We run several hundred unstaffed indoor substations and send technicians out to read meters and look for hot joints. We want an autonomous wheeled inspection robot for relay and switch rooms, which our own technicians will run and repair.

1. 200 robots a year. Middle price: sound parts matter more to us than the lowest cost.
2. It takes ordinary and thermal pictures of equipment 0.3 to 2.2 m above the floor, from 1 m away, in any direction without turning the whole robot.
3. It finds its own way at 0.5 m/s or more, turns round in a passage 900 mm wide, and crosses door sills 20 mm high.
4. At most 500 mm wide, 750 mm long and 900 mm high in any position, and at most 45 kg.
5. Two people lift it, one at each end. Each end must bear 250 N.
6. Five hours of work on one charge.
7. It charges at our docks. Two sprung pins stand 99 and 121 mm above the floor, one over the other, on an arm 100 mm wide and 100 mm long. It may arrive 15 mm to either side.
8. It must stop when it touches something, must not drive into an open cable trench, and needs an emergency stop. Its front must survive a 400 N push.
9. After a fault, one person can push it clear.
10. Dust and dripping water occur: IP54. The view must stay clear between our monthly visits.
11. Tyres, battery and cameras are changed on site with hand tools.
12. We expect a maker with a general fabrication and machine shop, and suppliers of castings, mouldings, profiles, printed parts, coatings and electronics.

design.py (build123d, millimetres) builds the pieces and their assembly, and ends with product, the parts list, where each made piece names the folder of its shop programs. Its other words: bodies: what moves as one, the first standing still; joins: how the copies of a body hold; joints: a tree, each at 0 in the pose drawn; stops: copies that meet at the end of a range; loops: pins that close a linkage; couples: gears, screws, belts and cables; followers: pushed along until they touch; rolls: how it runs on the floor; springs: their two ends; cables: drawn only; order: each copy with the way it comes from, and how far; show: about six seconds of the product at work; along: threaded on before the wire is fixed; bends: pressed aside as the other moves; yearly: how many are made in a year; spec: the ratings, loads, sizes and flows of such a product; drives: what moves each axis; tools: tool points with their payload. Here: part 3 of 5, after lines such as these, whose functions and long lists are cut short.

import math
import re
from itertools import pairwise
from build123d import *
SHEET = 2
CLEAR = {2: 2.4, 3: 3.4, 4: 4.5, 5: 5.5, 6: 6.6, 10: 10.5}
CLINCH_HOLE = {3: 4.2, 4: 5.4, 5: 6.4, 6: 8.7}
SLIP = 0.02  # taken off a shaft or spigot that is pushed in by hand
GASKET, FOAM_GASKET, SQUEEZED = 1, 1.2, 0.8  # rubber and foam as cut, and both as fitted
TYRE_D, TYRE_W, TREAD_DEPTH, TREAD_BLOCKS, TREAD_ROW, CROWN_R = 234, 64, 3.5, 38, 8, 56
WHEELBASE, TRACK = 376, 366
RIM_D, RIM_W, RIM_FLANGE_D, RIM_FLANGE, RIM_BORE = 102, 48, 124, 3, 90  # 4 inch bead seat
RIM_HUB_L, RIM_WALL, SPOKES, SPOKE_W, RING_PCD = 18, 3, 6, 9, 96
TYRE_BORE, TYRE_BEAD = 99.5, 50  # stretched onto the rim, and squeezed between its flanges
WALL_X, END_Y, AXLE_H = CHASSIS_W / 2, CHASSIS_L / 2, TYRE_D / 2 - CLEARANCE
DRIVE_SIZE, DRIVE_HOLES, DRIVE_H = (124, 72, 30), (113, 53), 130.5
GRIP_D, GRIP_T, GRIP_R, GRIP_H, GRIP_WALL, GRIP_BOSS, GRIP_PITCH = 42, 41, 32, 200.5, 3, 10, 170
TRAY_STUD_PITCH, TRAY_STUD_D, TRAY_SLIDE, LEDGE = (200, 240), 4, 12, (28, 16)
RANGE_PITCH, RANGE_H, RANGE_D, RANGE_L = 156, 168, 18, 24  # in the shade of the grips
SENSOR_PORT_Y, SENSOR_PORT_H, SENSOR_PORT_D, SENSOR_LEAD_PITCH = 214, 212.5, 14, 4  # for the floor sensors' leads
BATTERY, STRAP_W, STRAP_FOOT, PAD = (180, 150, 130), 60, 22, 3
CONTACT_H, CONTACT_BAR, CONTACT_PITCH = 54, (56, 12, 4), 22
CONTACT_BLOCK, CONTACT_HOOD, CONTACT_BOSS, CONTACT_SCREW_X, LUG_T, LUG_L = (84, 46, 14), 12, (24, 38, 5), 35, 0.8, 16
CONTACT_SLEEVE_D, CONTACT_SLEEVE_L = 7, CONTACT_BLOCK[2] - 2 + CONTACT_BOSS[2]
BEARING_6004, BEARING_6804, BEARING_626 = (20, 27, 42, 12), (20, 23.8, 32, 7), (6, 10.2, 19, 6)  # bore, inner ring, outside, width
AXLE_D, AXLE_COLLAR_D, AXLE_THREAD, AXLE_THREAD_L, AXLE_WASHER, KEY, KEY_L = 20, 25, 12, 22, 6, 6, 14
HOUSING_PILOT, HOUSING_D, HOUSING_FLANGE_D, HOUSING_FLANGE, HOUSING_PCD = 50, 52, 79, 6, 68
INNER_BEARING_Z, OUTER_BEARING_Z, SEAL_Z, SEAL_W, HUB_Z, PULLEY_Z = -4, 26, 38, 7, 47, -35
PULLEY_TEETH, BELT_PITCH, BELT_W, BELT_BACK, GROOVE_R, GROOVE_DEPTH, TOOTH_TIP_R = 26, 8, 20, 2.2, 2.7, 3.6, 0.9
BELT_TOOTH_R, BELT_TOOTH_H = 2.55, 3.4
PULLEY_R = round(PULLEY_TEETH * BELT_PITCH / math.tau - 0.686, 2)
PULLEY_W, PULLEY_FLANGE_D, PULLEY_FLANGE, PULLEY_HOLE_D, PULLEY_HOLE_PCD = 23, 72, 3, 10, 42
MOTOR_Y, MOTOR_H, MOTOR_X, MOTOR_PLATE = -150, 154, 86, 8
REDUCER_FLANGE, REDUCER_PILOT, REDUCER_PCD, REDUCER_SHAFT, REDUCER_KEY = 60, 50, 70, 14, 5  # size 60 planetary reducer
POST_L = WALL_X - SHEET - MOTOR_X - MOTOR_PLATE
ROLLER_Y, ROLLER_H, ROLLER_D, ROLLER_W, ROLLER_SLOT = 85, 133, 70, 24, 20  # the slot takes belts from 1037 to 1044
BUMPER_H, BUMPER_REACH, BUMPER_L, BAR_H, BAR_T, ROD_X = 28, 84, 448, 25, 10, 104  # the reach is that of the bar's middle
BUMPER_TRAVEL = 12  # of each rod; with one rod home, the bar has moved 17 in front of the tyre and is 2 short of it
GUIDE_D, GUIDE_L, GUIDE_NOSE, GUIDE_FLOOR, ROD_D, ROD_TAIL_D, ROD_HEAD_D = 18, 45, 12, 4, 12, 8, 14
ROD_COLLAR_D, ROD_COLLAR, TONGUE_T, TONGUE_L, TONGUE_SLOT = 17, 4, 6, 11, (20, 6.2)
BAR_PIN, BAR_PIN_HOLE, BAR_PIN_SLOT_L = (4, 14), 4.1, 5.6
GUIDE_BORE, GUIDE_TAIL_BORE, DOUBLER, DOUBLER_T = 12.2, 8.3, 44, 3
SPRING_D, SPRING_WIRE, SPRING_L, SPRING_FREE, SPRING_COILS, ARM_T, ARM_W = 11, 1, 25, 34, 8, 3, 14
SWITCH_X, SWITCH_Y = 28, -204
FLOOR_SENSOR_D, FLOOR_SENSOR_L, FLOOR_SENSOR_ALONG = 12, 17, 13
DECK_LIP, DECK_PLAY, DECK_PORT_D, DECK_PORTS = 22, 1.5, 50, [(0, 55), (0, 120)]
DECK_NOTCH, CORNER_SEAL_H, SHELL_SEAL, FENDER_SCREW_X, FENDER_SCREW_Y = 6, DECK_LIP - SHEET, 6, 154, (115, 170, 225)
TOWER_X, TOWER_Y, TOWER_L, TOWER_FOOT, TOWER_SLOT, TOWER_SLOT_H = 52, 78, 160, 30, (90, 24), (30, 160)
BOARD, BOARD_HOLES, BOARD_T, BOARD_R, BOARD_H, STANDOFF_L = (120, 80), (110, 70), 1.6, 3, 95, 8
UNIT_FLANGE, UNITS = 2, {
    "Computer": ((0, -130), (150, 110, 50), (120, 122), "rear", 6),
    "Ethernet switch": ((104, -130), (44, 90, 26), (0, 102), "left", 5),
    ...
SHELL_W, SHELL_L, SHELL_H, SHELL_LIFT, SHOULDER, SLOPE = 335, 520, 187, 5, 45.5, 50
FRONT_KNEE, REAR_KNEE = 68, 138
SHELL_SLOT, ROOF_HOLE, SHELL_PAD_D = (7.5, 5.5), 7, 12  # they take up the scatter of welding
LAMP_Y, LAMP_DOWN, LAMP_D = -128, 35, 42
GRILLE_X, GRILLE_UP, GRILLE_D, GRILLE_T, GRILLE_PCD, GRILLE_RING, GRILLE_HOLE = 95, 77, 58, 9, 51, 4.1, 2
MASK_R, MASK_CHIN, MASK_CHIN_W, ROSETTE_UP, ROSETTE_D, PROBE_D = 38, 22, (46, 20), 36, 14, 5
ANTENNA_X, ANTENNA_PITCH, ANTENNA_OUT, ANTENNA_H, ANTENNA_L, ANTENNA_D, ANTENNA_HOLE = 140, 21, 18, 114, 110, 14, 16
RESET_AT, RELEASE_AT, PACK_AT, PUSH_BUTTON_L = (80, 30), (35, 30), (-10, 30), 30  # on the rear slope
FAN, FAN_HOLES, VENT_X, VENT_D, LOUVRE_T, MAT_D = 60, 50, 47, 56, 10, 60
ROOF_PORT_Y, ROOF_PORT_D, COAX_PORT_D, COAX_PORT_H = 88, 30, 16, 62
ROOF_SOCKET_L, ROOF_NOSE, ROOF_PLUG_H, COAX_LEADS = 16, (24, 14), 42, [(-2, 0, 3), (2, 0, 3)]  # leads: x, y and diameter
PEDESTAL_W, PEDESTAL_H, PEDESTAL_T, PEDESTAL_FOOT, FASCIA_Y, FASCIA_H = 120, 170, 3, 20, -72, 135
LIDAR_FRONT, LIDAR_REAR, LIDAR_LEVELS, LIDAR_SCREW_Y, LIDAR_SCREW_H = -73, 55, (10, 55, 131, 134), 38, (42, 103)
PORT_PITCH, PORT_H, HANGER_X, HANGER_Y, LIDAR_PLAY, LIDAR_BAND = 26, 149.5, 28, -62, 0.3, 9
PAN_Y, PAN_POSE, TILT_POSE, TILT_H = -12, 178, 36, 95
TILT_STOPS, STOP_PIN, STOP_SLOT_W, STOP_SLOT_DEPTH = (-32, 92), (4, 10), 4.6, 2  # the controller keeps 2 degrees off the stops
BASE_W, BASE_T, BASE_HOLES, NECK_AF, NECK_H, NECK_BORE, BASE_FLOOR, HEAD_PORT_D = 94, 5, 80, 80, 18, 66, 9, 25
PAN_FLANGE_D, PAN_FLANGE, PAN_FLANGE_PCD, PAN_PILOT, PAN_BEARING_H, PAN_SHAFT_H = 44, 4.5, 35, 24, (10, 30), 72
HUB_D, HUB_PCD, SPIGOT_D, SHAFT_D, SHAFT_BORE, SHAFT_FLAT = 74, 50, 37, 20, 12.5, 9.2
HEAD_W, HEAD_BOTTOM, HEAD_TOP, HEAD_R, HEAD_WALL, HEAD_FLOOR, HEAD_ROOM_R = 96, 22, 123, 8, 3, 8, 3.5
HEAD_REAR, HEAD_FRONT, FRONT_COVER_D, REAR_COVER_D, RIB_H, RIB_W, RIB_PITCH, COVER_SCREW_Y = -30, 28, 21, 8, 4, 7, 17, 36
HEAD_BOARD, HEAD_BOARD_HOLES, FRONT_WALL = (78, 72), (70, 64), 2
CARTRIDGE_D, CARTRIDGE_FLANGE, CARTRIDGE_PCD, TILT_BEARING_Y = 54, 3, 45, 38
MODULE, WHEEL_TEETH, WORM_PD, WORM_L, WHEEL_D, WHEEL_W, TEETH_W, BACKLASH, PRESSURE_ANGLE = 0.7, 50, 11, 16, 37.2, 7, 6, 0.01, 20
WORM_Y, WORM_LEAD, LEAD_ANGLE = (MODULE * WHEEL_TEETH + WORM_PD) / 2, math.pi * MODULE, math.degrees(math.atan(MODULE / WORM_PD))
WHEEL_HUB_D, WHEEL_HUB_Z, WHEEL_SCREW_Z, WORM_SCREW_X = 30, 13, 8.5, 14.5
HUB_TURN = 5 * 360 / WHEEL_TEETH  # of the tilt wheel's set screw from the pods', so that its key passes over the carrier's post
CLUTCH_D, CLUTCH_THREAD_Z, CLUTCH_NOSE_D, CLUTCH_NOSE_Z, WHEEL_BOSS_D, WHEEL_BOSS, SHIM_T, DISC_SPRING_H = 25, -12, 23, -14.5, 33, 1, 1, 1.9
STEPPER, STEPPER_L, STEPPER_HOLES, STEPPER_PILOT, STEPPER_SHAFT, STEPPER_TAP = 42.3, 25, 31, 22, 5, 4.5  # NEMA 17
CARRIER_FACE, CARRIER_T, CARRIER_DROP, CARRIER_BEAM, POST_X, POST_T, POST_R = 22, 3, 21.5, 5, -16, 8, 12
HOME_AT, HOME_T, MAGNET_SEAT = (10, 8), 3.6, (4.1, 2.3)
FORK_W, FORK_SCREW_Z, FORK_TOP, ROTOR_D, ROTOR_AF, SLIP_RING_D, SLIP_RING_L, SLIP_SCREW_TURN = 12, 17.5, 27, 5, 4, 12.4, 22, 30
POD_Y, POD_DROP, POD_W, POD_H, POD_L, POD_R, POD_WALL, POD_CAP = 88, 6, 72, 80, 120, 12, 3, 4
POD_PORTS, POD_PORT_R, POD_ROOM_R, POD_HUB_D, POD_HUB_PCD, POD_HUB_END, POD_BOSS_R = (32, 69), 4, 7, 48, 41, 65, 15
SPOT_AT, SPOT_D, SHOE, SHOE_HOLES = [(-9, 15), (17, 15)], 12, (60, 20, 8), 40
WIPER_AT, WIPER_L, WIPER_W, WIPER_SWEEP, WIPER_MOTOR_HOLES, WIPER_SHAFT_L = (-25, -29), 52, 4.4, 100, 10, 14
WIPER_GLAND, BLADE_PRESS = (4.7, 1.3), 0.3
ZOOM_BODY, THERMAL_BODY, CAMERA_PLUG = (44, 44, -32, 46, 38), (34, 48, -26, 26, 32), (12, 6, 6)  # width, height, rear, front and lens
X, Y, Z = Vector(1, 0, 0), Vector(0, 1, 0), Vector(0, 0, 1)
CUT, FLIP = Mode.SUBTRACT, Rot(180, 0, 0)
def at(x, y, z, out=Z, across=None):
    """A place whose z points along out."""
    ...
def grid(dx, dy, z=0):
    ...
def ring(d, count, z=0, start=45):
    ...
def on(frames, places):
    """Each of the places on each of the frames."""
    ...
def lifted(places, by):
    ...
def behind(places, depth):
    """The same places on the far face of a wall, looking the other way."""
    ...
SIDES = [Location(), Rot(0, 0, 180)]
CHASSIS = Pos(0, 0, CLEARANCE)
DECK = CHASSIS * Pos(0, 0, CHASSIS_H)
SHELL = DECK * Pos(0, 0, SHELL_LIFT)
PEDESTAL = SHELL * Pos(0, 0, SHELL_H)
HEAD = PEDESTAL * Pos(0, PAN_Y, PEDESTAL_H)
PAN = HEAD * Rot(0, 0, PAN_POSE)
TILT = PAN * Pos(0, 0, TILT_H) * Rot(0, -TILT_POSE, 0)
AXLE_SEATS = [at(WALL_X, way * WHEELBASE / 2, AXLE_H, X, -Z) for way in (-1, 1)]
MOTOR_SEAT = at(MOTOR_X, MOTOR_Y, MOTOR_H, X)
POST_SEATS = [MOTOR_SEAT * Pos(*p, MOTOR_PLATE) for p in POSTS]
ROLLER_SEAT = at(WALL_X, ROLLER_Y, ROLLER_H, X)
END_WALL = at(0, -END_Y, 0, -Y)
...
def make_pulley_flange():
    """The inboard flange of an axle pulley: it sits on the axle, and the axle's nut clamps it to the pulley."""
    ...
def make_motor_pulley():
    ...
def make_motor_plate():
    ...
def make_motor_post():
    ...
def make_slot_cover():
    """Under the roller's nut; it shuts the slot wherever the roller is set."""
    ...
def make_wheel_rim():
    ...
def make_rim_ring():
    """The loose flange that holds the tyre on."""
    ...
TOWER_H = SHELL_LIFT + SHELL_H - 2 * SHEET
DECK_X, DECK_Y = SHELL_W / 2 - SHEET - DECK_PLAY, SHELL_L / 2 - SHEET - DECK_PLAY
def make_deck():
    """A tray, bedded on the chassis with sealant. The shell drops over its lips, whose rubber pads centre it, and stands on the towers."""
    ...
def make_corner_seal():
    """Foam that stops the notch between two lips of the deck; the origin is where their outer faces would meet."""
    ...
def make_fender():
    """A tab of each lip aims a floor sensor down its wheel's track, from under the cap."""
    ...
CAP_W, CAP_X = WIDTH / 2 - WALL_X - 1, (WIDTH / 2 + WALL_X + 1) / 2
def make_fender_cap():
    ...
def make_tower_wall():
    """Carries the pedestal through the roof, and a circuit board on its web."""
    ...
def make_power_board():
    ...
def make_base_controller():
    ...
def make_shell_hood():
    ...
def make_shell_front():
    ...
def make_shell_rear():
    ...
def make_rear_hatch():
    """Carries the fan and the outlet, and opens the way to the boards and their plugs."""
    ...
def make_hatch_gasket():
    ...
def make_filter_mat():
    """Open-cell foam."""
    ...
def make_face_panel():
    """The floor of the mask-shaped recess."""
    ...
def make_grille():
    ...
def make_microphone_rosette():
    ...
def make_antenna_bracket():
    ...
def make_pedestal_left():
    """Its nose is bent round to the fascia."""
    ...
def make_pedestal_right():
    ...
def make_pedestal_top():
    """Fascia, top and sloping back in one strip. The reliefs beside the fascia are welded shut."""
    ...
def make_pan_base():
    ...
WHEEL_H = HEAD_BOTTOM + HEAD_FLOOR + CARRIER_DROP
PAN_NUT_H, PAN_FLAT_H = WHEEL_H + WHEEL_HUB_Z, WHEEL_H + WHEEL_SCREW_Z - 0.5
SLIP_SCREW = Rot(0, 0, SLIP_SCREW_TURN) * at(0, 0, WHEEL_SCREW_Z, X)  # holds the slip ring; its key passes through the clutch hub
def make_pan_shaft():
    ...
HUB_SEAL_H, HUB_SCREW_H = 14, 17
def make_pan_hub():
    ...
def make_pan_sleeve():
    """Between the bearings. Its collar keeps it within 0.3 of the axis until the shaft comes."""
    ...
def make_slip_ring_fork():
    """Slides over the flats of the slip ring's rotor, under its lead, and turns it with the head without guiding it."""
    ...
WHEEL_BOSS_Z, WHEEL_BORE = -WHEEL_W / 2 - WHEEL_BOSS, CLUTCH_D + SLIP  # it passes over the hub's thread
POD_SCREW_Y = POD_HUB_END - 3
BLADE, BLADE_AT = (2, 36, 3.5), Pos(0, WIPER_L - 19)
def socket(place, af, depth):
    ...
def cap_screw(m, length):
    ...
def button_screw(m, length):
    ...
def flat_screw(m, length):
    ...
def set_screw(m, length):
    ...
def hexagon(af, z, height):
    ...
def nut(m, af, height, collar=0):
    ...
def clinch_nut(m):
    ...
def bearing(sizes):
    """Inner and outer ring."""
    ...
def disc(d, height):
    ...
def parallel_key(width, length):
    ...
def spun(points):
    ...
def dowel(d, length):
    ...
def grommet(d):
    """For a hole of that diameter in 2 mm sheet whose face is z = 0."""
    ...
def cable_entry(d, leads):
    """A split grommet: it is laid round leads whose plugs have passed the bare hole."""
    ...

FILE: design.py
def edge_strip():
    """Lines a slot of the tower; the sheet's face is z = 0."""
    length, width = TOWER_SLOT
    with BuildPart() as strip:
        with BuildSketch(Plane.XY.offset(1)):
            SlotOverall(length + 3, width + 3)
            SlotOverall(length - 2, width - 2, mode=CUT)
        extrude(amount=-SHEET - 2)
        with BuildSketch():
            SlotOverall(length + 4, width + 4)
            SlotOverall(length, width, mode=CUT)
        extrude(amount=-SHEET, mode=CUT)
    return strip.part


def shell_seal():
    """Stuck round the inside of the shell; the deck's lips press into it by 30%."""
    with BuildPart() as strip:
        block(Location(), SHELL_W - 2 * SHEET, SHELL_L - 2 * SHEET, SHELL_SEAL)
        block(Location(), SHELL_W - 2 * (SHEET + SHELL_SEAL), SHELL_L - 2 * (SHEET + SHELL_SEAL), SHELL_SEAL, CUT)
    return strip.part


def tray_stud():
    neck, head = TRAY_STUD_D / 2, SQUEEZED + SHEET + 0.5
    return spun([(0, -0.9), (CLINCH_HOLE[4] / 2, -0.9), (CLINCH_HOLE[4] / 2, 0), (4, 0), (4, 0.6), (neck, 0.6), (neck, head), (4, head, 0.3), (4, head + 1.5, 0.3), (0, head + 1.5)])


def shell_pad():
    return spun([(CLEAR[4] / 2, 0), (SHELL_PAD_D / 2, 0), (SHELL_PAD_D / 2 - 2, DECK_PLAY), (CLEAR[4] / 2, DECK_PLAY)])


def ring_terminal():
    with BuildPart() as lug:
        boss(Location(), 8, LUG_T)
        block(Pos(5, 0), 6, 4, LUG_T)
        boss(at(LUG_L, 0, 2.5, -X), 5, LUG_L - 7)
        hole(Pos(0, 0, LUG_T), 4.3, LUG_T)
    return lug.part


def disc_spring():
    """As fitted: its rim is on z = 0."""
    return spun([(18, 0), (17.3, 0), (12.8, DISC_SPRING_H - 1.5), (12.8, DISC_SPRING_H), (13.5, DISC_SPRING_H), (18, 1.5)])


def ring_nut():
    """KM4, M20 x 1."""
    with BuildPart() as part:
        revolve(half_section([(10, 0), (13, 0), (16, 1.5), (16, 6), (10, 6)]), Axis.Z)
        block(ring(32, 4), 4, 4, 6, CUT)
    return part.part


# ---------------------------------------------------------------- bought units
def make_tyre():
    crown, half, bead = TYRE_D / 2 - TREAD_DEPTH, TYRE_W / 2, TYRE_BEAD / 2
    shoulder = crown - CROWN_R + math.sqrt(CROWN_R ** 2 - 27 ** 2)
    with BuildPart() as diamond:
        with BuildSketch(Plane.XY.offset(-TREAD_DEPTH - 1)):
            Polygon((8.6, 0), (0, 7), (-8.6, 0), (0, -7), align=None)
        with BuildSketch():
            Polygon((7.4, 0), (0, 6), (-7.4, 0), (0, -6), align=None)
        loft()
    with BuildPart() as tyre:
        with BuildSketch(Plane.XZ):
            with BuildLine():
                Polyline((RIM_FLANGE_D / 2 + 1, -bead), (TYRE_BORE / 2, -bead), (TYRE_BORE / 2, bead), (RIM_FLANGE_D / 2 + 1, bead))
                ThreePointArc((shoulder, -27), (crown, 0), (shoulder, 27))
                for way in (-1, 1):
                    ThreePointArc((RIM_FLANGE_D / 2 + 1, way * bead), (88, way * half), (shoulder, way * 27))
            make_face()
        revolve(axis=Axis.Z)
        rows = [Rot(0, 0, row % 2 * 180 / TREAD_BLOCKS) * Pos(crown - CROWN_R, 0) * Rot(0, math.degrees(row * TREAD_ROW / CROWN_R), 0) * at(CROWN_R + TREAD_DEPTH, 0, 0, X) for row in range(-3, 4)]
        with Locations(*on(ring(0, TREAD_BLOCKS, start=0), rows)):
            add(diamond.part)
    return tyre.part


# Round the loop: the middle of each wheel, and its radius to the belt's toothed face (negative where the back runs on it)
BELT_WHEELS = [(Vector(-WHEELBASE / 2, AXLE_H), PULLEY_R), (Vector(WHEELBASE / 2, AXLE_H), PULLEY_R), (Vector(ROLLER_Y, ROLLER_H), -ROLLER_D / 2 - BELT_BACK), (Vector(MOTOR_Y, MOTOR_H), PULLEY_R)]


def belt_runs(out):
    """The straight runs, so far outside the toothed face."""
    runs = []
    for (a, ra), (b, rb) in pairwise([*BELT_WHEELS, BELT_WHEELS[0]]):
        normal = (b - a).normalized().rotate(Axis.Z, -math.degrees(math.acos((ra - rb) / (b - a).length)))
        runs.append((a + normal * (ra + out), b + normal * (rb + out)))
    return runs


def make_belt():
    """Its teeth are drawn on the straight runs only."""
    with BuildPart() as belt:
        with BuildSketch(Plane.YZ):
            for out, mode in ((BELT_BACK, Mode.ADD), (0, CUT)):
                runs = belt_runs(out)
                with BuildLine():
                    for (a, b), (c, _) in pairwise([*runs, runs[0]]):
                        Line(a, b)
                        TangentArc(b, c, tangent=b - a)
                make_face(mode=mode)
            with Locations(*[a + (b - a).normalized() * s + Z.cross(b - a).normalized() * (BELT_TOOTH_H - BELT_TOOTH_R) for a, b in runs for s in range(20, int((b - a).length) - 18, BELT_PITCH)]):
                Circle(BELT_TOOTH_R)
        extrude(amount=BELT_W)
    return belt.part


GEAR_MOTOR_L, OUTPUT_COLLAR, OUTPUT_END = 202, 9, 34.5
MOTOR_SOCKETS = [Pos(0, 37, -150), Pos(0, 37, -198)]  # motor and brake, encoder
DRIVE_PLUGS = [Pos(x, DRIVE_SIZE[1] / 2 + 4, 12) for x in (-36, -12, 12, 36)]  # supply, control, encoder, motor and brake
BATTERY_SOCKETS = [Pos(x, y, BATTERY[2]) for x, y in ((-58, 0), (58, 0), (-58, 40))]  # load, charge, CAN


def make_gear_motor():
    """Reducer, servo motor, brake and encoder in line."""
    with BuildPart() as unit:
        extrude(rounded(REDUCER_FLANGE, REDUCER_FLANGE, 6), -14)
        boss(Pos(0, 0, -70), REDUCER_FLANGE - 1, 56)
        extrude(rounded(REDUCER_FLANGE, REDUCER_FLANGE, 6, Pos(0, 0, -70)), -20)
        extrude(rounded(REDUCER_FLANGE - 2, REDUCER_FLANGE - 2, 10, Pos(0, 0, -90)), -92)
        boss(Pos(0, 0, -GEAR_MOTOR_L), 52, 20)
        block(MOTOR_SOCKETS, 20, 28, 16)
        boss(Location(), REDUCER_PILOT - SLIP, 3)
        hole(Pos(0, 0, 3), 17.1, 23)
        hole(ring(REDUCER_PCD, 4), 5, 10)
    return unit.part


OUTPUT_KEY = at(REDUCER_SHAFT / 2 - 3, 0, 22, X, Z)


def make_gear_motor_output():
    with BuildPart() as shaft:
        revolve(half_section([(0, -20), (8.5, -20), (8.5, OUTPUT_COLLAR), ((REDUCER_SHAFT - SLIP) / 2, OUTPUT_COLLAR), ((REDUCER_SHAFT - SLIP) / 2, OUTPUT_END, 0.5), (0, OUTPUT_END)]), Axis.Z)
        slot(OUTPUT_KEY * Pos(0, 0, REDUCER_KEY), 20, REDUCER_KEY, REDUCER_KEY)
        hole(Pos(0, 0, OUTPUT_END), 5, 13)
    return shaft.part


ROLLER_Z = PULLEY_Z + (PULLEY_W - ROLLER_W) / 2


def make_roller_stud():
    collar = ROLLER_Z + ROLLER_W + 0.1
    with BuildPart() as stud:
        revolve(half_section([(0, ROLLER_Z), (6, ROLLER_Z), (6, collar), (11, collar), (11, -SHEET), (5, -SHEET), (5, 15, 1), (0, 15)]), Axis.Z)
        socket(Pos(0, 0, 15), 5, 5)
    return stud.part


def make_servo_drive():
    length, height, depth = DRIVE_SIZE
    with BuildPart() as unit:
        extrude(rounded(length, height, 3), 8)
        extrude(rounded(length - 22, height, 2, Pos(0, 0, 8)), depth - 8)
        block(DRIVE_PLUGS, 18, 8, 14)
        hole(behind(grid(*DRIVE_HOLES), 0), 4, 8)
    return unit.part


def make_battery():
    with BuildPart() as pack:
        extrude(rounded(*BATTERY[:2], 6), BATTERY[2])
        chamfer(pack.edges().group_by(Axis.Z)[-1], 2)
        block(BATTERY_SOCKETS, 26, 18, 14)
    return pack.part


def unit_sockets(name):
    """The floor of each socket, and the pitch of the row."""
    _, (length, width, height), _, face, count = UNITS[name]
    middle, row = {"rear": (at(0, width / 2, height / 2, Y), length), "left": (at(length / 2, 0, height / 2, X), width), "right": (at(-length / 2, 0, height / 2, -X), width),
                   "top": (at(0, 0, height, Z, X if length > width else Y), max(length, width))}[face]
    pitch = (row - 6) // count
    return [middle * Pos((k - (count - 1) / 2) * pitch, 0, -2) for k in range(count)], pitch


def make_unit(name):
    _, (length, width, height), holes, *_ = UNITS[name]
    sockets, pitch = unit_sockets(name)
    with BuildPart() as unit:
        extrude(rounded(max(length, holes[0] + 10), max(width, holes[1] + 10), 2), UNIT_FLANGE)
        extrude(rounded(length, width, 2), height)
        if name == "Fuse block":
            block(on(at(0, width / 2, height / 2, Y), [Pos(20 * k, 0) for k in (-1, 0, 1)]), 5, 19, 6)
        if name == "Computer":
            block([Pos(10 * k, 0, height - 8) for k in range(-6, 7)], 6, width, 8, CUT)
        block(sockets, min(14, pitch - 2), 10, 2, CUT)
        hole(grid(*holes, UNIT_FLANGE), CLEAR[4], UNIT_FLANGE)
    return unit.part


SWITCH_NECK, PLUNGER_L = 10, BUMPER_TRAVEL + 2


def make_bumper_switch():
    with BuildPart() as switch:
        block(Pos(0, 0, -SHEET - 22), 16, 16, 22)
        boss(Pos(0, 0, -SHEET), 10, SHEET + SWITCH_NECK)
        hole(Pos(0, 0, SWITCH_NECK), 6.1, 12 + BUMPER_TRAVEL + 1)
    return switch.part


def barrel_sensor(d, length):
    """A threaded barrel behind a flat head, which lies on z = 0."""
    return spun([(0, -length), (d / 2, -length, 0.5), (d / 2, 0), (d / 2 + 2, 0), (d / 2 + 2, 2, 0.8), (d / 2 - 1.5, 2), (d / 2 - 1.5, 1.5), (0, 1.5)])


def make_roof_socket():
    nose, height = ROOF_NOSE
    return spun([(0, -ROOF_SOCKET_L), (ROOF_PORT_D / 2, -ROOF_SOCKET_L, 0.8), (ROOF_PORT_D / 2, 0), (ROOF_PORT_D / 2 + 3, 0), (ROOF_PORT_D / 2 + 3, 3, 0.5), (nose / 2, 3), (nose / 2, height, 0.8), (0, height)])


def make_roof_plug():
    nose, height = ROOF_NOSE
    return spun([(0, height), (nose / 2, height), (nose / 2, 4, 0.8), (nose / 2 + 3, 4), (nose / 2 + 3, height + 6, 1), (nose / 2 + 1, height + 6), (nose / 2 + 1, ROOF_PLUG_H, 1), (0, ROOF_PLUG_H)])


def panel_neck(depth):
    boss(Pos(0, 0, -depth), 22, depth)


def make_lamp():
    with BuildPart() as lamp:
        with BuildSketch(Plane.XZ):
            with BuildLine():
                Polyline((0, 28), (0, 0), (LAMP_D / 2, 0), (LAMP_D / 2, 8), (LAMP_D / 2 - 1, 8))
                RadiusArc((0, 28), (LAMP_D / 2 - 1, 8), LAMP_D / 2 - 1)
            make_face()
        revolve(axis=Axis.Z)
        panel_neck(16)
    return lamp.part


def make_stop_button():
    with BuildPart() as button:
        revolve(half_section([(0, 0), (15, 0), (15, 9, 1), (9, 9), (9, 17), (20, 20), (20, 29, 4), (0, 31)]), Axis.Z)
        panel_neck(40)
    return button.part


def make_main_switch():
    with BuildPart() as switch:
        revolve(half_section([(0, 0), (16, 0), (16, 7, 1.5), (0, 7)]), Axis.Z)
        block(Pos(0, 0, 7), 7, 28, 13)
        panel_neck(40)
    return switch.part


def make_push_button():
    with BuildPart() as button:
        revolve(half_section([(0, 0), (14, 0), (14, 4, 1), (10, 4), (10, 3), (9, 3), (9, 5, 0.6), (0, 5)]), Axis.Z)
        panel_neck(PUSH_BUTTON_L)
    return button.part


def make_release_socket():
    """Shut by its screw cap."""
    with BuildPart() as inlet:
        revolve(half_section([(0, 0), (14, 0), (14, 4, 1), (11, 4), (11, 12, 1), (0, 12)]), Axis.Z)
        panel_neck(PUSH_BUTTON_L)
    return inlet.part


def make_fan():
    with BuildPart() as fan:
        extrude(rounded(FAN, FAN, 4), 15)
        hole(Pos(0, 0, 15), FAN - 4, 15)
        boss(Location(), 24, 14)
        with Locations(*on(ring(40, 7, 7), Rot(35, 0, 0))):
            Box(19, 14, 1)
        hole(lifted(VENT_HOLES, 15), 4, 15)
    return fan.part

def make_louvre():
    """Its slats shed water outward and down; the filter mat lies in its back."""
    with BuildPart() as louvre:
        extrude(rounded(FAN + 6, FAN + 6, 5), LOUVRE_T)
        hole(Pos(0, 0, LOUVRE_T), VENT_D - 4, LOUVRE_T)
        hole(FLIP, MAT_D, 2)
        for k in range(-3, 4):
            with Locations(Pos(0, 7 * k, 6.5) * Rot(-40, 0, 0)):
                Box(VENT_D - k * k, 8.5, 1)
        hole(lifted(VENT_HOLES, LOUVRE_T), CLEAR[4], LOUVRE_T)
    return louvre.part


def make_speaker():
    with BuildPart() as speaker:
        extrude(rounded(46, 46, 5), 1.5)
        revolve(half_section([(0, 1.5), (20, 1.5), (13, 11), (13, 20, 1), (0, 20)]), Axis.Z)
        revolve(half_section([(0, 0), (19, 0), (6, 6), (0, 4)]), Axis.Z, mode=CUT)
        hole(ring(GRILLE_PCD, 4, 1.5), CLEAR[3], 1.5)
    return speaker.part


def make_antenna():
    """It stands on a spring, which gives way to a knock before the bracket does."""
    r = ANTENNA_D / 2
    coils = [point for z in range(6, 21, 3) for point in ((9.5, z), (8, z + 1), (9.5, z + 2))]
    return spun([(0, -14), (8, -14, 0.6), (8, 0), (9.5, 0), *coils, (9.5, 24, 1.5), (r, 24), (r, ANTENNA_L - 12), (r + 1.8, ANTENNA_L - 12), (r + 1.8, ANTENNA_L, 1), (0, ANTENNA_L)])


LIDAR_W = PEDESTAL_W - 2 * (PEDESTAL_T + LIDAR_PLAY)
LIDAR_R = 55
LIDAR_THREADS = lifted(LIDAR_SCREWS, -PEDESTAL_T - LIDAR_PLAY)
LIDAR_AXIS = LIDAR_FRONT + LIDAR_R + 1
LIDAR_BACK = 8  # the window ends at the rear column
JUNCTION_FRONT = FASCIA_Y + PEDESTAL_T
LIDAR_SOCKETS = [at(x, LIDAR_REAR, 70, Y) for x in (-30, 30)]  # Ethernet, supply


def make_lidar():
    """Hung upside down: display at the bottom, connectors on top."""
    bottom, sill, head, top = LIDAR_LEVELS
    with BuildPart() as lidar:
        with BuildSketch(Plane.XY.offset(bottom)) as body:
            with Locations((0, LIDAR_FRONT)):
                Rectangle(LIDAR_W, LIDAR_REAR - LIDAR_FRONT, align=(Align.CENTER, Align.MIN))
            fillet(body.vertices().group_by(Axis.Y)[0], 42)
        extrude(amount=sill - bottom)
        chamfer(lidar.edges().group_by(Axis.Z)[0], 2)
        block(Pos(0, (LIDAR_BACK + LIDAR_REAR) / 2, sill), LIDAR_W, LIDAR_REAR - LIDAR_BACK, top - sill)
        boss(Pos(0, LIDAR_AXIS, head), 2 * LIDAR_R + 1, top - head)
        extrude(outline([(-27, bottom), (27, bottom), (19, bottom + 12), (-19, bottom + 12)], Plane.XZ.offset(-LIDAR_FRONT - 4)), 4, dir=-Y, mode=CUT)
        block(Pos(9, LIDAR_FRONT + 4, bottom + 3), 11, 3, 6, CUT)
        boss(at(-12, LIDAR_FRONT + 4, bottom + 6, -Y), 4, 1)
        block(Pos(0, JUNCTION_FRONT + 14, top), 78, 28, 27)
        boss(lifted(HANGER_SCREWS, -PEDESTAL_T - 6), 8, 6)
        boss(LIDAR_SOCKETS, 14, 10)
        hole(lifted(HANGER_SCREWS, -PEDESTAL_T), 3, 7)
        hole(LIDAR_THREADS, 5, 9)
        hole(lifted(PORT_SEATS, -PEDESTAL_T), 16, 10)
    return lidar.part


def make_lidar_window():
    _, sill, head, _ = LIDAR_LEVELS
    with BuildPart() as window:
        revolve(half_section([(LIDAR_R - 5, 0), (LIDAR_R - 2, 0), (LIDAR_R - 1, head - sill - LIDAR_BAND), (LIDAR_R, head - sill - LIDAR_BAND), (LIDAR_R, head - sill),
                              (LIDAR_R - 3, head - sill)]), Axis.Z)
        block(Pos(0, LIDAR_BACK - LIDAR_AXIS + LIDAR_R / 2), LIDAR_W, LIDAR_R, head - sill, CUT)
    return window.part


def make_lidar_port():
    """An M12 socket in an M16 bulkhead body, with its cap."""
    with BuildPart() as port:
        revolve(half_section([(0, -11), (8, -11, 0.6), (8, 0), (9, 0), (9, 12), (10.5, 12), (10.5, 24, 2), (0, 24)]), Axis.Z)
        hexagon(22, 0, 7)
    return port.part


def make_slip_ring():
    body, bore = SLIP_RING_D / 2, ROTOR_D / 2 + 0.05
    return spun([(0, -SLIP_RING_L), (body, -SLIP_RING_L), (body, 0), (9, 0), (9, 1.5), (bore, 1.5), (bore, -8), (0, -8)])


def make_slip_ring_rotor():
    with BuildPart() as rotor:
        boss(Pos(0, 0, -8), ROTOR_D, 17)
        block(grid(0, ROTOR_AF + 2, WHEEL_H + FORK_TOP - SHEET - 0.5 - PAN_SHAFT_H), ROTOR_D, 2, SHEET + 1, CUT)
    return rotor.part


def make_stepper():
    """Its face is z = 0, and the shaft points to +z."""
    with BuildPart() as motor:
        with BuildSketch() as case:
            Rectangle(STEPPER, STEPPER)
            chamfer(case.vertices(), 4)
        extrude(amount=-STEPPER_L)
        boss(Location(), STEPPER_PILOT - 0.05, 2)
        hole(Pos(0, 0, 2), STEPPER_SHAFT + 0.1, 18)
        hole(grid(STEPPER_HOLES, STEPPER_HOLES), 3, STEPPER_TAP)
    return motor.part


def d_shaft(d, flat, start, flat_start, end):
    with BuildPart() as shaft:
        boss(Pos(0, 0, start), d, end - start)
        block(Pos(flat + 1, 0, flat_start), 2, d, end, CUT)
    return shaft.part


def make_home_switch():
    with BuildPart() as switch:
        block(Pos(-2, 0), 10, 6, HOME_T)
        hole(Pos(0, 0, HOME_T), CLEAR[2], HOME_T)
    return switch.part


def make_wiper_motor():
    with BuildPart() as motor:
        extrude(rounded(10, 14, 1.5), -32)
        hole(Location(), 3.1, 8)
        hole(grid(0, WIPER_MOTOR_HOLES), 2, 5)
    return motor.part


def make_wiper_blade():
    """Its thin lip folds over on the glass."""
    with BuildPart() as blade:
        width, length, height = BLADE
        extrude(outline([(-0.2, -BLADE_PRESS), (0.2, -BLADE_PRESS), (0.2, 1.5), (width / 2, 1.8), (width / 2, height), (-width / 2, height), (-width / 2, 1.8), (-0.2, 1.5)], Plane.XZ), length / 2, both=True)
    return blade.part


SHOE_TOP = POD_WALL + SHOE[2] - POD_DROP - POD_H / 2


def camera(middle, width, height, rear, front, lens):
    """A camera block with its lens toward +x, drawn in its pod. Its plug is at the rear, behind the pod's rear cap."""
    with BuildPart() as unit:
        block(Pos((rear + front) / 2, middle[0], SHOE_TOP), front - rear, width, height)
        boss(at(front, *middle, X), lens, POD_L / 2 - 1 - front)
        hole(at(POD_L / 2 - 1, *middle, X), lens - 6, 3)
        block(at(rear, middle[0], 0, -X), *CAMERA_PLUG)
        hole(behind(grid(SHOE_HOLES, 0, SHOE_TOP), 0), 3, 6)
    return unit.part


def make_vent():
    with BuildPart() as vent:
        revolve(half_section([(0, -6), (4, -6, 0.5), (4, 0), (5.5, 0), (5.5, 2, 0.8), (0, 2)]), Axis.Z)
        socket(Pos(0, 0, 2), 3, 1.5)
    return vent.part


# ---------------------------------------------------------------- where the copies stand
DRIVE_SIDES = on(CHASSIS, SIDES)  # left, right
AXLES = on(DRIVE_SIDES, AXLE_SEATS)  # left front, left rear, right rear, right front
MOTORS, ROLLERS = on(DRIVE_SIDES, MOTOR_SEAT), on(DRIVE_SIDES, ROLLER_SEAT)
AXLE_BEARINGS = on(AXLES, [Pos(0, 0, INNER_BEARING_Z), Pos(0, 0, OUTER_BEARING_Z)])
AXLE_WASHERS = on(AXLES, [Pos(0, 0, PULLEY_Z - PULLEY_FLANGE) * FLIP, Pos(0, 0, HUB_Z + RIM_HUB_L)])
PULLEY_END = OUTPUT_COLLAR + PULLEY_W + PULLEY_FLANGE
BUMPER, GUIDES, SWITCHES = CHASSIS * END_WALL * Pos(0, BUMPER_H), on(CHASSIS, GUIDE_SEATS), on(CHASSIS, SWITCH_SEATS)
BAR, BAR_PINS = BUMPER * Pos(0, 0, BUMPER_REACH), lifted(on(GUIDES, ROD_PIN_SEAT), -(TONGUE_T + BAR_PIN[1]) / 2)
ARMS = [guide * Pos(0, 0, -GUIDE_NOSE) * side for guide, side in zip(GUIDES, SIDES)]
SERVO_DRIVES = behind(on(DRIVE_SIDES, END_WALL * Pos(0, DRIVE_H) * Rot(0, 0, 180)), SHEET)
GRIPS, CONTACTS = on(DRIVE_SIDES, END_WALL * Pos(0, GRIP_H)), CHASSIS * CONTACT_SEAT
TERMINALS = behind(on(CONTACTS, grid(0, CONTACT_PITCH)), CONTACT_BOSS[2])
LUGS = on(TERMINALS, Pos(0, 0, SQUEEZED + 3.2) * Rot(0, 0, 180))
RANGERS, ROOF_PORT = on(CHASSIS, RANGE_SEATS), PEDESTAL * Pos(0, ROOF_PORT_Y)
TRAY, FENDERS, WEBS = CHASSIS * BELLY, on(DECK, SIDES), on(DECK, on(TOWERS, BOARD_SEAT))
FLOOR_SENSORS, SENSOR_GROMMETS = on(FENDERS, FLOOR_SEATS), on(DRIVE_SIDES, SENSOR_PORTS)  # in the order of the axles
FACE, REAR = SHELL * slope(FRONT_KNEE) * Pos(0, 0, -SHEET), SHELL * SIDES[1]
HATCH = REAR * HATCH_SEAT * Pos(0, 0, SQUEEZED)
VENTS = on(HATCH, VENT_SEATS)
CORNERS = [DECK * Pos(x * DECK_X, y * DECK_Y, SHEET) * Rot(0, 0, 90 * k) for k, (x, y) in enumerate(((1, 1), (-1, 1), (-1, -1), (1, -1)))]
GRILLES, LAMPS, BUTTONS, ANTENNAS = on(FACE, GRILLE_SEATS), on(SHELL, LAMP_SEATS), on(REAR, BUTTON_SEATS) + [SHELL * FRONT_STOP_SEAT], on(REAR * ANTENNA_FOOT, ANTENNA_SEATS)
DRIVES = on(PAN, GEARS)  # pan, tilt
WHEELS = [HEAD * Pos(0, 0, WHEEL_H), TILT * Pos(0, 0, -TILT_H) * GEARS[1] * Rot(0, 0, 180 + HUB_TURN)]
WORM_TURNS = [180 - WHEEL_TEETH * pose for pose in (PAN_POSE, TILT_POSE)]  # in mesh with their wheels
WORMS = [drive * at(0, WORM_Y, 0, X) * Rot(0, 0, turn) for drive, turn in zip(DRIVES, WORM_TURNS)]
STEPPERS = on(DRIVES, STEPPER_SEAT)
SHAFT = TILT * at(0, 0, 0, Y, -X)
POD_HUBS = [SHAFT, SHAFT * FLIP]
PODS = [TILT * side * Pos(0, POD_Y) for side in SIDES]  # zoom camera, thermal camera
CAPS = lifted([pod * end for pod, ends in zip(PODS, (POD_ENDS, POD_ENDS[::-1])) for end in ends], SQUEEZED)  # front and rear of each pod
WIPERS = on(CAPS[::2], Pos(*WIPER_AT, POD_CAP))  # zoom camera, thermal camera
HEAD_BEARINGS = [HEAD * Pos(0, 0, h) for h in PAN_BEARING_H] + lifted(POD_HUBS, TILT_BEARING_Y)
WORM_BEARINGS, KEEPERS = lifted(on(DRIVES, WORM_BEARING_SEAT), -BEARING_626[3]), on(DRIVES, KEEPER_SEATS)
WORM_ENDS, CLUTCH_SHIMS = behind(WORMS, BEARING_626[3] - POST_X), behind(WHEELS, -WHEEL_BOSS_Z)
CARRIER_WASHERS, PIVOTS = lifted(on(DRIVES[1], CARRIER_HOLES[1]), HEAD_WALL), lifted(on(DRIVES, PIVOT_SEAT), -CARRIER_BEAM)
STOP_PINS = lifted(on(PODS, STOP_PIN_SEAT), 2.7 - STOP_PIN[1])  # 0.3 off the floor of their slots
HEAD_COVERS = lifted(on(PAN, [FRONT_SEAT, REAR_SEAT]), SQUEEZED)
HEAD_BOARD_SEAT = HEAD_COVERS[1] * Rot(0, 180, 0)

# Screws and clinch nuts by their job: the standard part, and the place of each.
# Screws, set screws, and the ring and clutch nuts go in with medium threadlocker, which also seals those that pass a wall; it is not listed as a join
SCREWS = {
    "Drive screw": ("ISO7380 M4x8", on(DRIVE_SIDES, DRIVE_SCREWS)),
    "Grip screw": ("ISO4762 M6x12", behind(on(GRIPS, GRIP_HOLES), SHEET)),
    "Block screw": ("ISO4762 M4x10", behind(on(CONTACTS, grid(2 * CONTACT_SCREW_X, 0)), SHEET)),
    "Contact screw": ("ISO10642 M4x30", lifted(on(CONTACTS, CONTACT_SEATS), CONTACT_BAR[2])),
    "Arm screw": ("ISO4762 M4x8", behind(ARMS, ARM_T + 1)),
    "Housing screw": ("ISO4762 M6x12", on(AXLES, ring(HOUSING_PCD, 4, HOUSING_FLANGE))),
    "Reducer screw": ("ISO10642 M5x16", on(MOTORS, ring(REDUCER_PCD, 4, MOTOR_PLATE))),
    "Plate screw": ("ISO4762 M6x20", behind(on(DRIVE_SIDES, POST_SEATS), MOTOR_PLATE)),
    "Post screw": ("ISO7380 M6x12", lifted(on(DRIVE_SIDES, POST_SEATS), POST_L + SHEET)),
    "Pulley screw": ("ISO4762 M5x12", lifted(MOTORS, PULLEY_END + 3)),
    "Rim screw": ("ISO7380 M3x10", behind(on(AXLES, ring(RING_PCD, SPOKES, RIM_INSIDE, 0)), RIM_FLANGE)),
    "Strap screw": ("ISO4762 M4x6", lifted(on(TRAY, STRAP_HOLES), SHEET)),
    "Belly screw": ("ISO7380 M4x8", behind(on(TRAY, BELLY_HOLES), SHEET)),
    "Deck screw": ("ISO7380 M5x8", lifted(on(DECK, LIP_HOLES + on(SIDES, TAB_HOLES)), SHEET)),
    "Fender screw": ("ISO7380 M4x8", lifted(on(FENDERS, FENDER_HOLES), SHEET)),
    "Cap screw": ("ISO7380 M3x6", lifted(on(FENDERS, CAP_HOLES), SHEET)),
    "Tower screw": ("ISO7380 M4x8", behind(on(DECK, on(TOWERS, TOWER_HOLES)), SHEET)),
    "Unit screw": ("ISO7380 M4x8", lifted(on(DECK, UNIT_SCREWS), SHEET + UNIT_FLANGE)),
    "Board screw": ("ISO7380 M3x6", on(WEBS, grid(*BOARD_HOLES, BOARD_T))),
    "Shell screw": ("ISO7380 M4x10", on(SHELL, SHELL_SCREWS)),
    "Speaker screw": ("ISO7380 M3x8", behind(on(GRILLES, ring(GRILLE_PCD, 4)), SHEET + 1.5)),
    "Fan screw": ("ISO7380 M4x20", lifted(on(VENTS[0], VENT_HOLES), LOUVRE_T)),
    "Outlet screw": ("ISO7380 M4x16", lifted(on(VENTS[1], VENT_HOLES), LOUVRE_T)),
    "Hatch screw": ("ISO7380 M4x8", lifted(on(HATCH, HATCH_HOLES), SHEET)),
    "Bracket screw": ("ISO7380 M4x8", lifted(on(REAR * ANTENNA_FOOT, BRACKET_HOLES), SHEET)),
    "Foot screw": ("ISO7380 M4x10", lifted(on(PEDESTAL, FOOT_HOLES), PEDESTAL_T)),
    "Lidar screw": ("ISO4762 M5x10", on(PEDESTAL, LIDAR_SCREWS)),
    "Hanger screw": ("ISO7380 M3x8", on(PEDESTAL, HANGER_SCREWS)),
    "Base screw": ("ISO4762 M5x12", on(HEAD, grid(BASE_HOLES, BASE_HOLES, BASE_T))),
    "Shaft screw": ("ISO10642 M3x8", behind(on(HEAD, ring(PAN_FLANGE_PCD, 4, 0.5)), 0)),
    "Hub screw": ("ISO4762 M3x12", behind(on(PAN, ring(HUB_PCD, 4, HUB_SCREW_H)), 0)),
    "Pan carrier screw": ("ISO4762 M3x20", behind(on(PAN, PAN_CLAMPS), -HUB_SCREW_H)),
    "Tilt carrier screw": ("ISO7380 M3x8", lifted(CARRIER_WASHERS, 0.5)),
    "Stepper screw": ("ISO10642 M3x6", on(STEPPERS, grid(STEPPER_HOLES, STEPPER_HOLES, CARRIER_T))),
    "Home screw": ("ISO4762 M2x6", lifted(on(DRIVES, HOME_SEAT), HOME_T)),
    "Keeper screw": ("ISO7380 M3x6", lifted(KEEPERS, 0.5)),
    "Worm end screw": ("ISO7380 M3x6", lifted(WORM_ENDS, 0.8)),
    "Fork screw": ("ISO4762 M2x4", lifted(on(DRIVES[0], FORK_SEATS), SHEET)),
    "Slip ring screw": ("ISO4026 M3x4", lifted(WHEELS[0] * SLIP_SCREW, SLIP_RING_D / 2 + 4)),
    "Worm set screw": ("ISO4026 M3x4", on(WORMS, at(6, 0, WORM_SCREW_X, X))),
    "Wheel set screw": ("ISO4026 M4x5", on(WHEELS, at(SHAFT_FLAT + 5, 0, WHEEL_SCREW_Z, X))),
    "Pod set screw": ("ISO4026 M4x5", on(POD_HUBS, at(SHAFT_FLAT + 5, 0, POD_SCREW_Y, X))),
    "Cartridge screw": ("ISO10642 M3x6", on(on(PAN, CHEEKS), lifted(CARTRIDGE_HOLES, CARTRIDGE_FLANGE))),
    "Front cover screw": ("ISO10642 M3x25", lifted(on(HEAD_COVERS[0], COVER_HOLES), FRONT_COVER_D)),
    "Rear cover screw": ("ISO10642 M3x12", lifted(on(HEAD_COVERS[1], COVER_HOLES), REAR_COVER_D)),
    "Head board screw": ("ISO7380 M3x5", on(HEAD_BOARD_SEAT, grid(*HEAD_BOARD_HOLES, BOARD_T))),
    "Pod hub screw": ("ISO10642 M3x6", on(on(PODS, POD_CHEEK), ring(POD_HUB_PCD, 4))),
    "Camera screw": ("ISO10642 M3x16", on(PODS, SHOE_SCREWS)),
    "Pod screw": ("ISO10642 M3x12", lifted(on(CAPS, POD_HOLES), POD_CAP)),
    "Wiper screw": ("ISO10642 M2x8", on(CAPS[::2], WIPER_SCREWS)),
}
CLINCH_NUTS = {
    "Pan nut": ("CLINCH M5", behind(on(DECK, LIP_HOLES), SHEET)),
    "Belly nut": ("CLINCH M4", lifted(on(CHASSIS, BELLY_HOLES), SHEET)),
    "Strap nut": ("CLINCH M4", behind(on(TRAY, STRAP_HOLES), SHEET)),
    "Tab nut": ("CLINCH M5", behind(on(FENDERS, TAB_HOLES), SHEET)),
    "Housing nut": ("CLINCH M6", behind(on(AXLES, ring(HOUSING_PCD, 4)), SHEET)),
    "Fender nut": ("CLINCH M4", behind(on(FENDERS, FENDER_HOLES), SHEET)),
    "Cap nut": ("CLINCH M3", behind(on(FENDERS, CAP_HOLES), SHEET)),
    "Deck nut": ("CLINCH M4", behind(on(SHELL, SHELL_SCREWS), 2 * SHEET + DECK_PLAY)),
    "Unit nut": ("CLINCH M4", behind(on(DECK, UNIT_SCREWS), 0)),
    "Tower nut": ("CLINCH M4", on(on(DECK, TOWERS), lifted(TOWER_HOLES, SHEET) + behind(TOWER_HOLES, SHEET - TOWER_H))),
    "Bracket nut": ("CLINCH M4", behind(on(REAR * ANTENNA_FOOT, BRACKET_HOLES), SHEET)),
    "Hatch nut": ("CLINCH M4", behind(on(HATCH, HATCH_HOLES), SQUEEZED + SHEET)),
    "Outlet nut": ("CLINCH M4", behind(on(VENTS[1], VENT_HOLES), SHEET)),
    "Base nut": ("CLINCH M5", behind(on(HEAD, grid(BASE_HOLES, BASE_HOLES)), PEDESTAL_T)),
}
FASTENERS = SCREWS | CLINCH_NUTS
STANDOFFS = on(WEBS, grid(*BOARD_HOLES, -STANDOFF_L))


def fasteners(job):
    name, places = FASTENERS[job]
    standard, size = name.split(" M")
    maker = {"ISO4762": cap_screw, "ISO7380": button_screw, "ISO10642": flat_screw, "ISO4026": set_screw, "CLINCH": clinch_nut}[standard]
    return copies(places, maker(*map(int, size.split("x"))))


def copies(places, piece):
    return [place * piece for place in places]


if __name__ == "__main__":
    axle_rings, head_rings, worm_rings = bearing(BEARING_6004), bearing(BEARING_6804), bearing(BEARING_626)
    assembly = Compound(children=[
        CHASSIS * make_chassis_pan(),  # Chassis pan-1
        *copies(DRIVE_SIDES, make_chassis_side()),  # Chassis side
        CHASSIS * Pos(0, SWITCH_Y, SHEET) * make_switch_bracket(),  # Switch bracket-1
        *copies(behind(GUIDES, SHEET), make_guide_doubler()),  # Guide doubler
        TRAY * make_belly_plate(),  # Belly plate-1
        TRAY * make_belly_gasket(),  # Belly gasket-1
        *copies(on(TRAY, BELLY_HOLES), tube(9, 4.3, SQUEEZED)),  # Belly washer
        *copies(on(on(TRAY, SIDES), Pos(BATTERY[0] / 2 + 0.5, 0)), make_battery_stop()),  # Battery stop
        *copies(on(TRAY, TRAY_STUDS), tray_stud()),  # Tray stud
        *copies(RANGERS, barrel_sensor(RANGE_D, RANGE_L)),  # Range sensor
        *copies(behind(RANGERS, SHEET), nut(RANGE_D, 24, 4)),  # Range sensor nut
        *copies(SENSOR_GROMMETS, cable_entry(SENSOR_PORT_D, [(way * SENSOR_LEAD_PITCH / 2, 0, 3) for way in (-1, 1)])),  # Sensor grommet
        *copies(GRIPS, make_lifting_grip()),  # Lifting grip
        *copies(SERVO_DRIVES, make_servo_drive()),  # Servo drive
        CONTACTS * make_contact_block(),  # Contact block-1
        *copies(on(CONTACTS, CONTACT_SEATS), make_charging_contact()),  # Charging contact
        *copies(lifted(TERMINALS, -CONTACT_SLEEVE_L), tube(CONTACT_SLEEVE_D, 4.3, CONTACT_SLEEVE_L)),  # Contact sleeve
        *copies(TERMINALS, tube(9, 4.3, SQUEEZED)),  # Terminal washer
        *copies(lifted(TERMINALS, SQUEEZED) + lifted(LUGS, LUG_T), nut(4, 7, 3.2)),  # Terminal nut
        *copies(LUGS, ring_terminal()),  # Ring terminal
        TRAY * make_battery(),  # Battery-1
        TRAY * Pos(0, 0, BATTERY[2] - 0.15 * PAD) * make_battery_pad(),  # Battery pad-1
        TRAY * make_battery_strap(),  # Battery strap-1

        *copies(GUIDES, make_bumper_guide()),  # Bumper guide
        *copies(behind(GUIDES, SHEET + DOUBLER_T), nut(12, 18, 6)),  # Guide nut
        *copies(GUIDES, make_bumper_rod()),  # Bumper rod
        *copies(lifted(GUIDES, GUIDE_FLOOR), make_bumper_spring()),  # Bumper spring
        BAR * make_bumper_bar(),  # Bumper bar-1
        BAR * Pos(0, 0, BAR_T / 2) * make_bumper_nose(),  # Bumper nose-1
        *copies(BAR_PINS, dowel(*BAR_PIN)),  # Bar pin
        *copies(ARMS, make_switch_arm()),  # Switch arm
        *copies(behind(ARMS, ARM_T), tube(12, 4.3, 1)),  # Arm washer
        *copies(SWITCHES, make_bumper_switch()),  # Bumper switch
        *copies(lifted(SWITCHES, SWITCH_NECK - 12), disc(6, 12 + PLUNGER_L)),  # Switch plunger
        *copies(SWITCHES, nut(10, 16, 5)),  # Switch nut

        *copies(AXLES, make_axle_housing()),  # Axle housing
        *copies(AXLE_BEARINGS, axle_rings[0]),  # Axle bearing inner
        *copies(AXLE_BEARINGS, axle_rings[1]),  # Axle bearing outer
        *copies(lifted(AXLES, SPACER_Z), make_bearing_spacer()),  # Bearing spacer
        *copies(lifted(AXLES, SEAL_Z), spun([(12.5, 3), (19, 3), (19, 0), (21, 0), (21, SEAL_W), (14, SEAL_W), (12.5, 5)])),  # Lip seal
        *copies(AXLES, make_stub_axle()),  # Stub axle
        *copies(on(AXLES, KEY_SEATS), parallel_key(KEY, KEY_L)),  # Axle key

        *copies(lifted(AXLES, PULLEY_Z), make_axle_pulley()),  # Axle pulley
        *copies(behind(AXLES, -PULLEY_Z), make_pulley_flange()),  # Pulley flange
        *copies(AXLE_WASHERS, tube(30, 13, AXLE_WASHER)),  # Axle washer
        *copies(lifted(AXLE_WASHERS, AXLE_WASHER), nut(AXLE_THREAD, 18, 10.8, 3.6)),  # Axle nut
        *copies(AXLES, make_wheel_rim()),  # Wheel rim
        *copies(lifted(AXLES, RIM_INSIDE), make_rim_ring()),  # Rim ring
        *copies(lifted(AXLES, TRACK / 2 - WALL_X), make_tyre()),  # Tyre
        *copies(MOTORS, make_gear_motor()),  # Gear motor
        *copies(MOTORS, make_gear_motor_output()),  # Gear motor output
        *copies(on(MOTORS, OUTPUT_KEY), parallel_key(REDUCER_KEY, 20)),  # Motor key
        *copies(MOTORS, make_motor_plate()),  # Motor plate
        *copies(on(DRIVE_SIDES, POST_SEATS), make_motor_post()),  # Motor post
        *copies(on(MOTORS, Pos(0, 0, PULLEY_END) * FLIP), make_motor_pulley()),  # Motor pulley
        *copies(lifted(MOTORS, PULLEY_END), tube(20, 5.3, 1.2)),  # Pulley washer
        *copies(lifted(MOTORS, PULLEY_END + 1.2), tube(9, 5.4, 1.8)),  # Lock washer
        *copies(on(DRIVE_SIDES, Pos(WALL_X + PULLEY_Z + (PULLEY_W - BELT_W) / 2, 0)), make_belt()),  # Belt
        *copies(ROLLERS, make_roller_stud()),  # Roller stud
        *copies(lifted(ROLLERS, ROLLER_Z), tube(ROLLER_D, 12.1, ROLLER_W)),  # Tension roller
        *copies(ROLLERS, make_slot_cover()),  # Slot cover
        *copies(lifted(ROLLERS, SHEET), nut(10, 16, 8.4, 3)),  # Roller nut

        DECK * make_deck(),  # Deck-1
        *copies(FENDERS, make_fender()),  # Fender
        *copies(on(FENDERS, [Pos(CAP_X, way * (END_Y + SHEET / 2)) * Rot(90, 0, 0) for way in (-1, 1)]), make_fender_cap()),  # Fender cap
        *copies(FLOOR_SENSORS, barrel_sensor(FLOOR_SENSOR_D, FLOOR_SENSOR_L)),  # Floor sensor
        *copies(behind(FLOOR_SENSORS, SHEET), nut(FLOOR_SENSOR_D, 17, 4)),  # Floor sensor nut
        *copies([DECK * Pos(*p, SHEET) for p in DECK_PORTS], grommet(DECK_PORT_D)),  # Deck grommet
        *copies(CORNERS, make_corner_seal()),  # Corner seal
        *copies(lifted(on(SHELL, SHELL_SCREWS), -SHEET - DECK_PLAY), shell_pad()),  # Shell pad
        *copies(on(DECK, TOWERS), make_tower_wall()),  # Tower wall
        *copies(on(on(DECK, TOWERS), TOWER_SLOTS), edge_strip()),  # Edge grommet
        *copies(STANDOFFS, tube(CLINCH_HOLE[3], 3, STANDOFF_L)),  # Standoff
        WEBS[0] * make_power_board(),  # Power board-1
        WEBS[1] * make_base_controller(),  # Base controller-1
        DECK * Pos(*UNITS["Computer"][0], SHEET) * make_unit("Computer"),  # Computer-1
        DECK * Pos(*UNITS["Ethernet switch"][0], SHEET) * make_unit("Ethernet switch"),  # Ethernet switch-1
        DECK * Pos(*UNITS["Audio amplifier"][0], SHEET) * make_unit("Audio amplifier"),  # Audio amplifier-1
        DECK * Pos(*UNITS["Inertial sensor"][0], SHEET) * make_unit("Inertial sensor"),  # Inertial sensor-1
        DECK * Pos(*UNITS["Radio"][0], SHEET) * make_unit("Radio"),  # Radio-1
        DECK * Pos(*UNITS["Contactor"][0], SHEET) * make_unit("Contactor"),  # Contactor-1
        DECK * Pos(*UNITS["Safety relay"][0], SHEET) * make_unit("Safety relay"),  # Safety relay-1
        DECK * Pos(*UNITS["Fuse block"][0], SHEET) * make_unit("Fuse block"),  # Fuse block-1
        DECK * Pos(*UNITS["Converter"][0], SHEET) * make_unit("Converter"),  # Converter-1

        SHELL * make_shell_hood(),  # Shell hood-1
        SHELL * make_shell_front(),  # Shell front-1
        REAR * make_shell_rear(),  # Shell rear-1
        DECK * Pos(0, 0, DECK_LIP - 0.3 * SHELL_SEAL) * shell_seal(),  # Shell seal-1
        FACE * make_face_panel(),  # Face panel-1
        *copies(GRILLES, make_grille()),  # Grille
        *copies(behind(GRILLES, SHEET), make_speaker()),  # Speaker
        FACE * Pos(0, ROSETTE_UP) * make_microphone_rosette(),  # Microphone rosette-1
        FACE * Pos(0, ROSETTE_UP, -4) * disc(9.9, 5),  # Microphone-1
        FACE * Pos(0, GRILLE_UP) * spun([(0, -18), (6, -18), (6, -SHEET), (PROBE_D / 2, -SHEET), (PROBE_D / 2, 1, 0.5), (0, 1)]),  # Air probe-1
        *copies(LAMPS, make_lamp()),  # Lamp
        *copies([BUTTONS[0], BUTTONS[5]], make_stop_button()),  # Stop button
        BUTTONS[1] * make_main_switch(),  # Main switch-1
        BUTTONS[2] * make_push_button(),  # Reset button-1
        BUTTONS[3] * make_push_button(),  # Release button-1
        BUTTONS[4] * make_release_socket(),  # Release socket-1
        *copies(behind(LAMPS + BUTTONS, SHEET), nut(22, 26, 4)),  # Panel nut
        HATCH * make_rear_hatch(),  # Rear hatch-1
        HATCH * Pos(0, 0, -FOAM_GASKET) * make_hatch_gasket(),  # Hatch gasket-1
        *copies(behind(on(HATCH, HATCH_HOLES), 0), tube(9, 4.3, SQUEEZED)),  # Hatch washer
        *copies(behind(VENTS[0], SHEET), make_fan()),  # Fan
        *copies(lifted(VENTS, -0.5), make_filter_mat()),  # Filter mat
        *copies(VENTS, make_louvre()),  # Louvre
        REAR * ANTENNA_FOOT * make_antenna_bracket(),  # Antenna bracket-1
        *copies(ANTENNAS, make_antenna()),  # Antenna
        *copies(behind(ANTENNAS, SHEET), nut(ANTENNA_HOLE, 19, 3.5)),  # Antenna nut
        REAR * COAX_PORT * cable_entry(COAX_PORT_D, COAX_LEADS),  # Coax grommet-1
        ROOF_PORT * make_roof_socket(),  # Roof socket-1
        *copies(behind(ROOF_PORT, SHEET), nut(ROOF_PORT_D, 36, 4)),  # Roof nut
        ROOF_PORT * make_roof_plug(),  # Roof plug-1

        PEDESTAL * make_pedestal_left(),  # Pedestal left-1
        PEDESTAL * make_pedestal_right(),  # Pedestal right-1
        PEDESTAL * make_pedestal_top(),  # Pedestal top-1
        PEDESTAL * make_lidar(),  # Lidar-1
        PEDESTAL * Pos(0, LIDAR_AXIS, LIDAR_LEVELS[1]) * make_lidar_window(),  # Lidar window-1
        *copies(on(PEDESTAL, PORT_SEATS), make_lidar_port()),  # Lidar port

        HEAD * make_pan_base(),  # Pan base-1
        HEAD * make_pan_shaft(),  # Pan shaft-1
        HEAD_BEARINGS[0] * Pos(0, 0, BEARING_6804[3]) * make_pan_sleeve(),  # Pan sleeve-1
        HEAD * Pos(0, 0, PAN_NUT_H) * ring_nut(),  # Ring nut-1
        HEAD * Pos(0, 0, PAN_SHAFT_H) * make_slip_ring(),  # Slip ring-1
        PAN * Pos(0, 0, PAN_SHAFT_H) * make_slip_ring_rotor(),  # Slip ring rotor-1
        DRIVES[0] * make_slip_ring_fork(),  # Slip ring fork-1
        PAN * make_pan_hub(),  # Pan hub-1
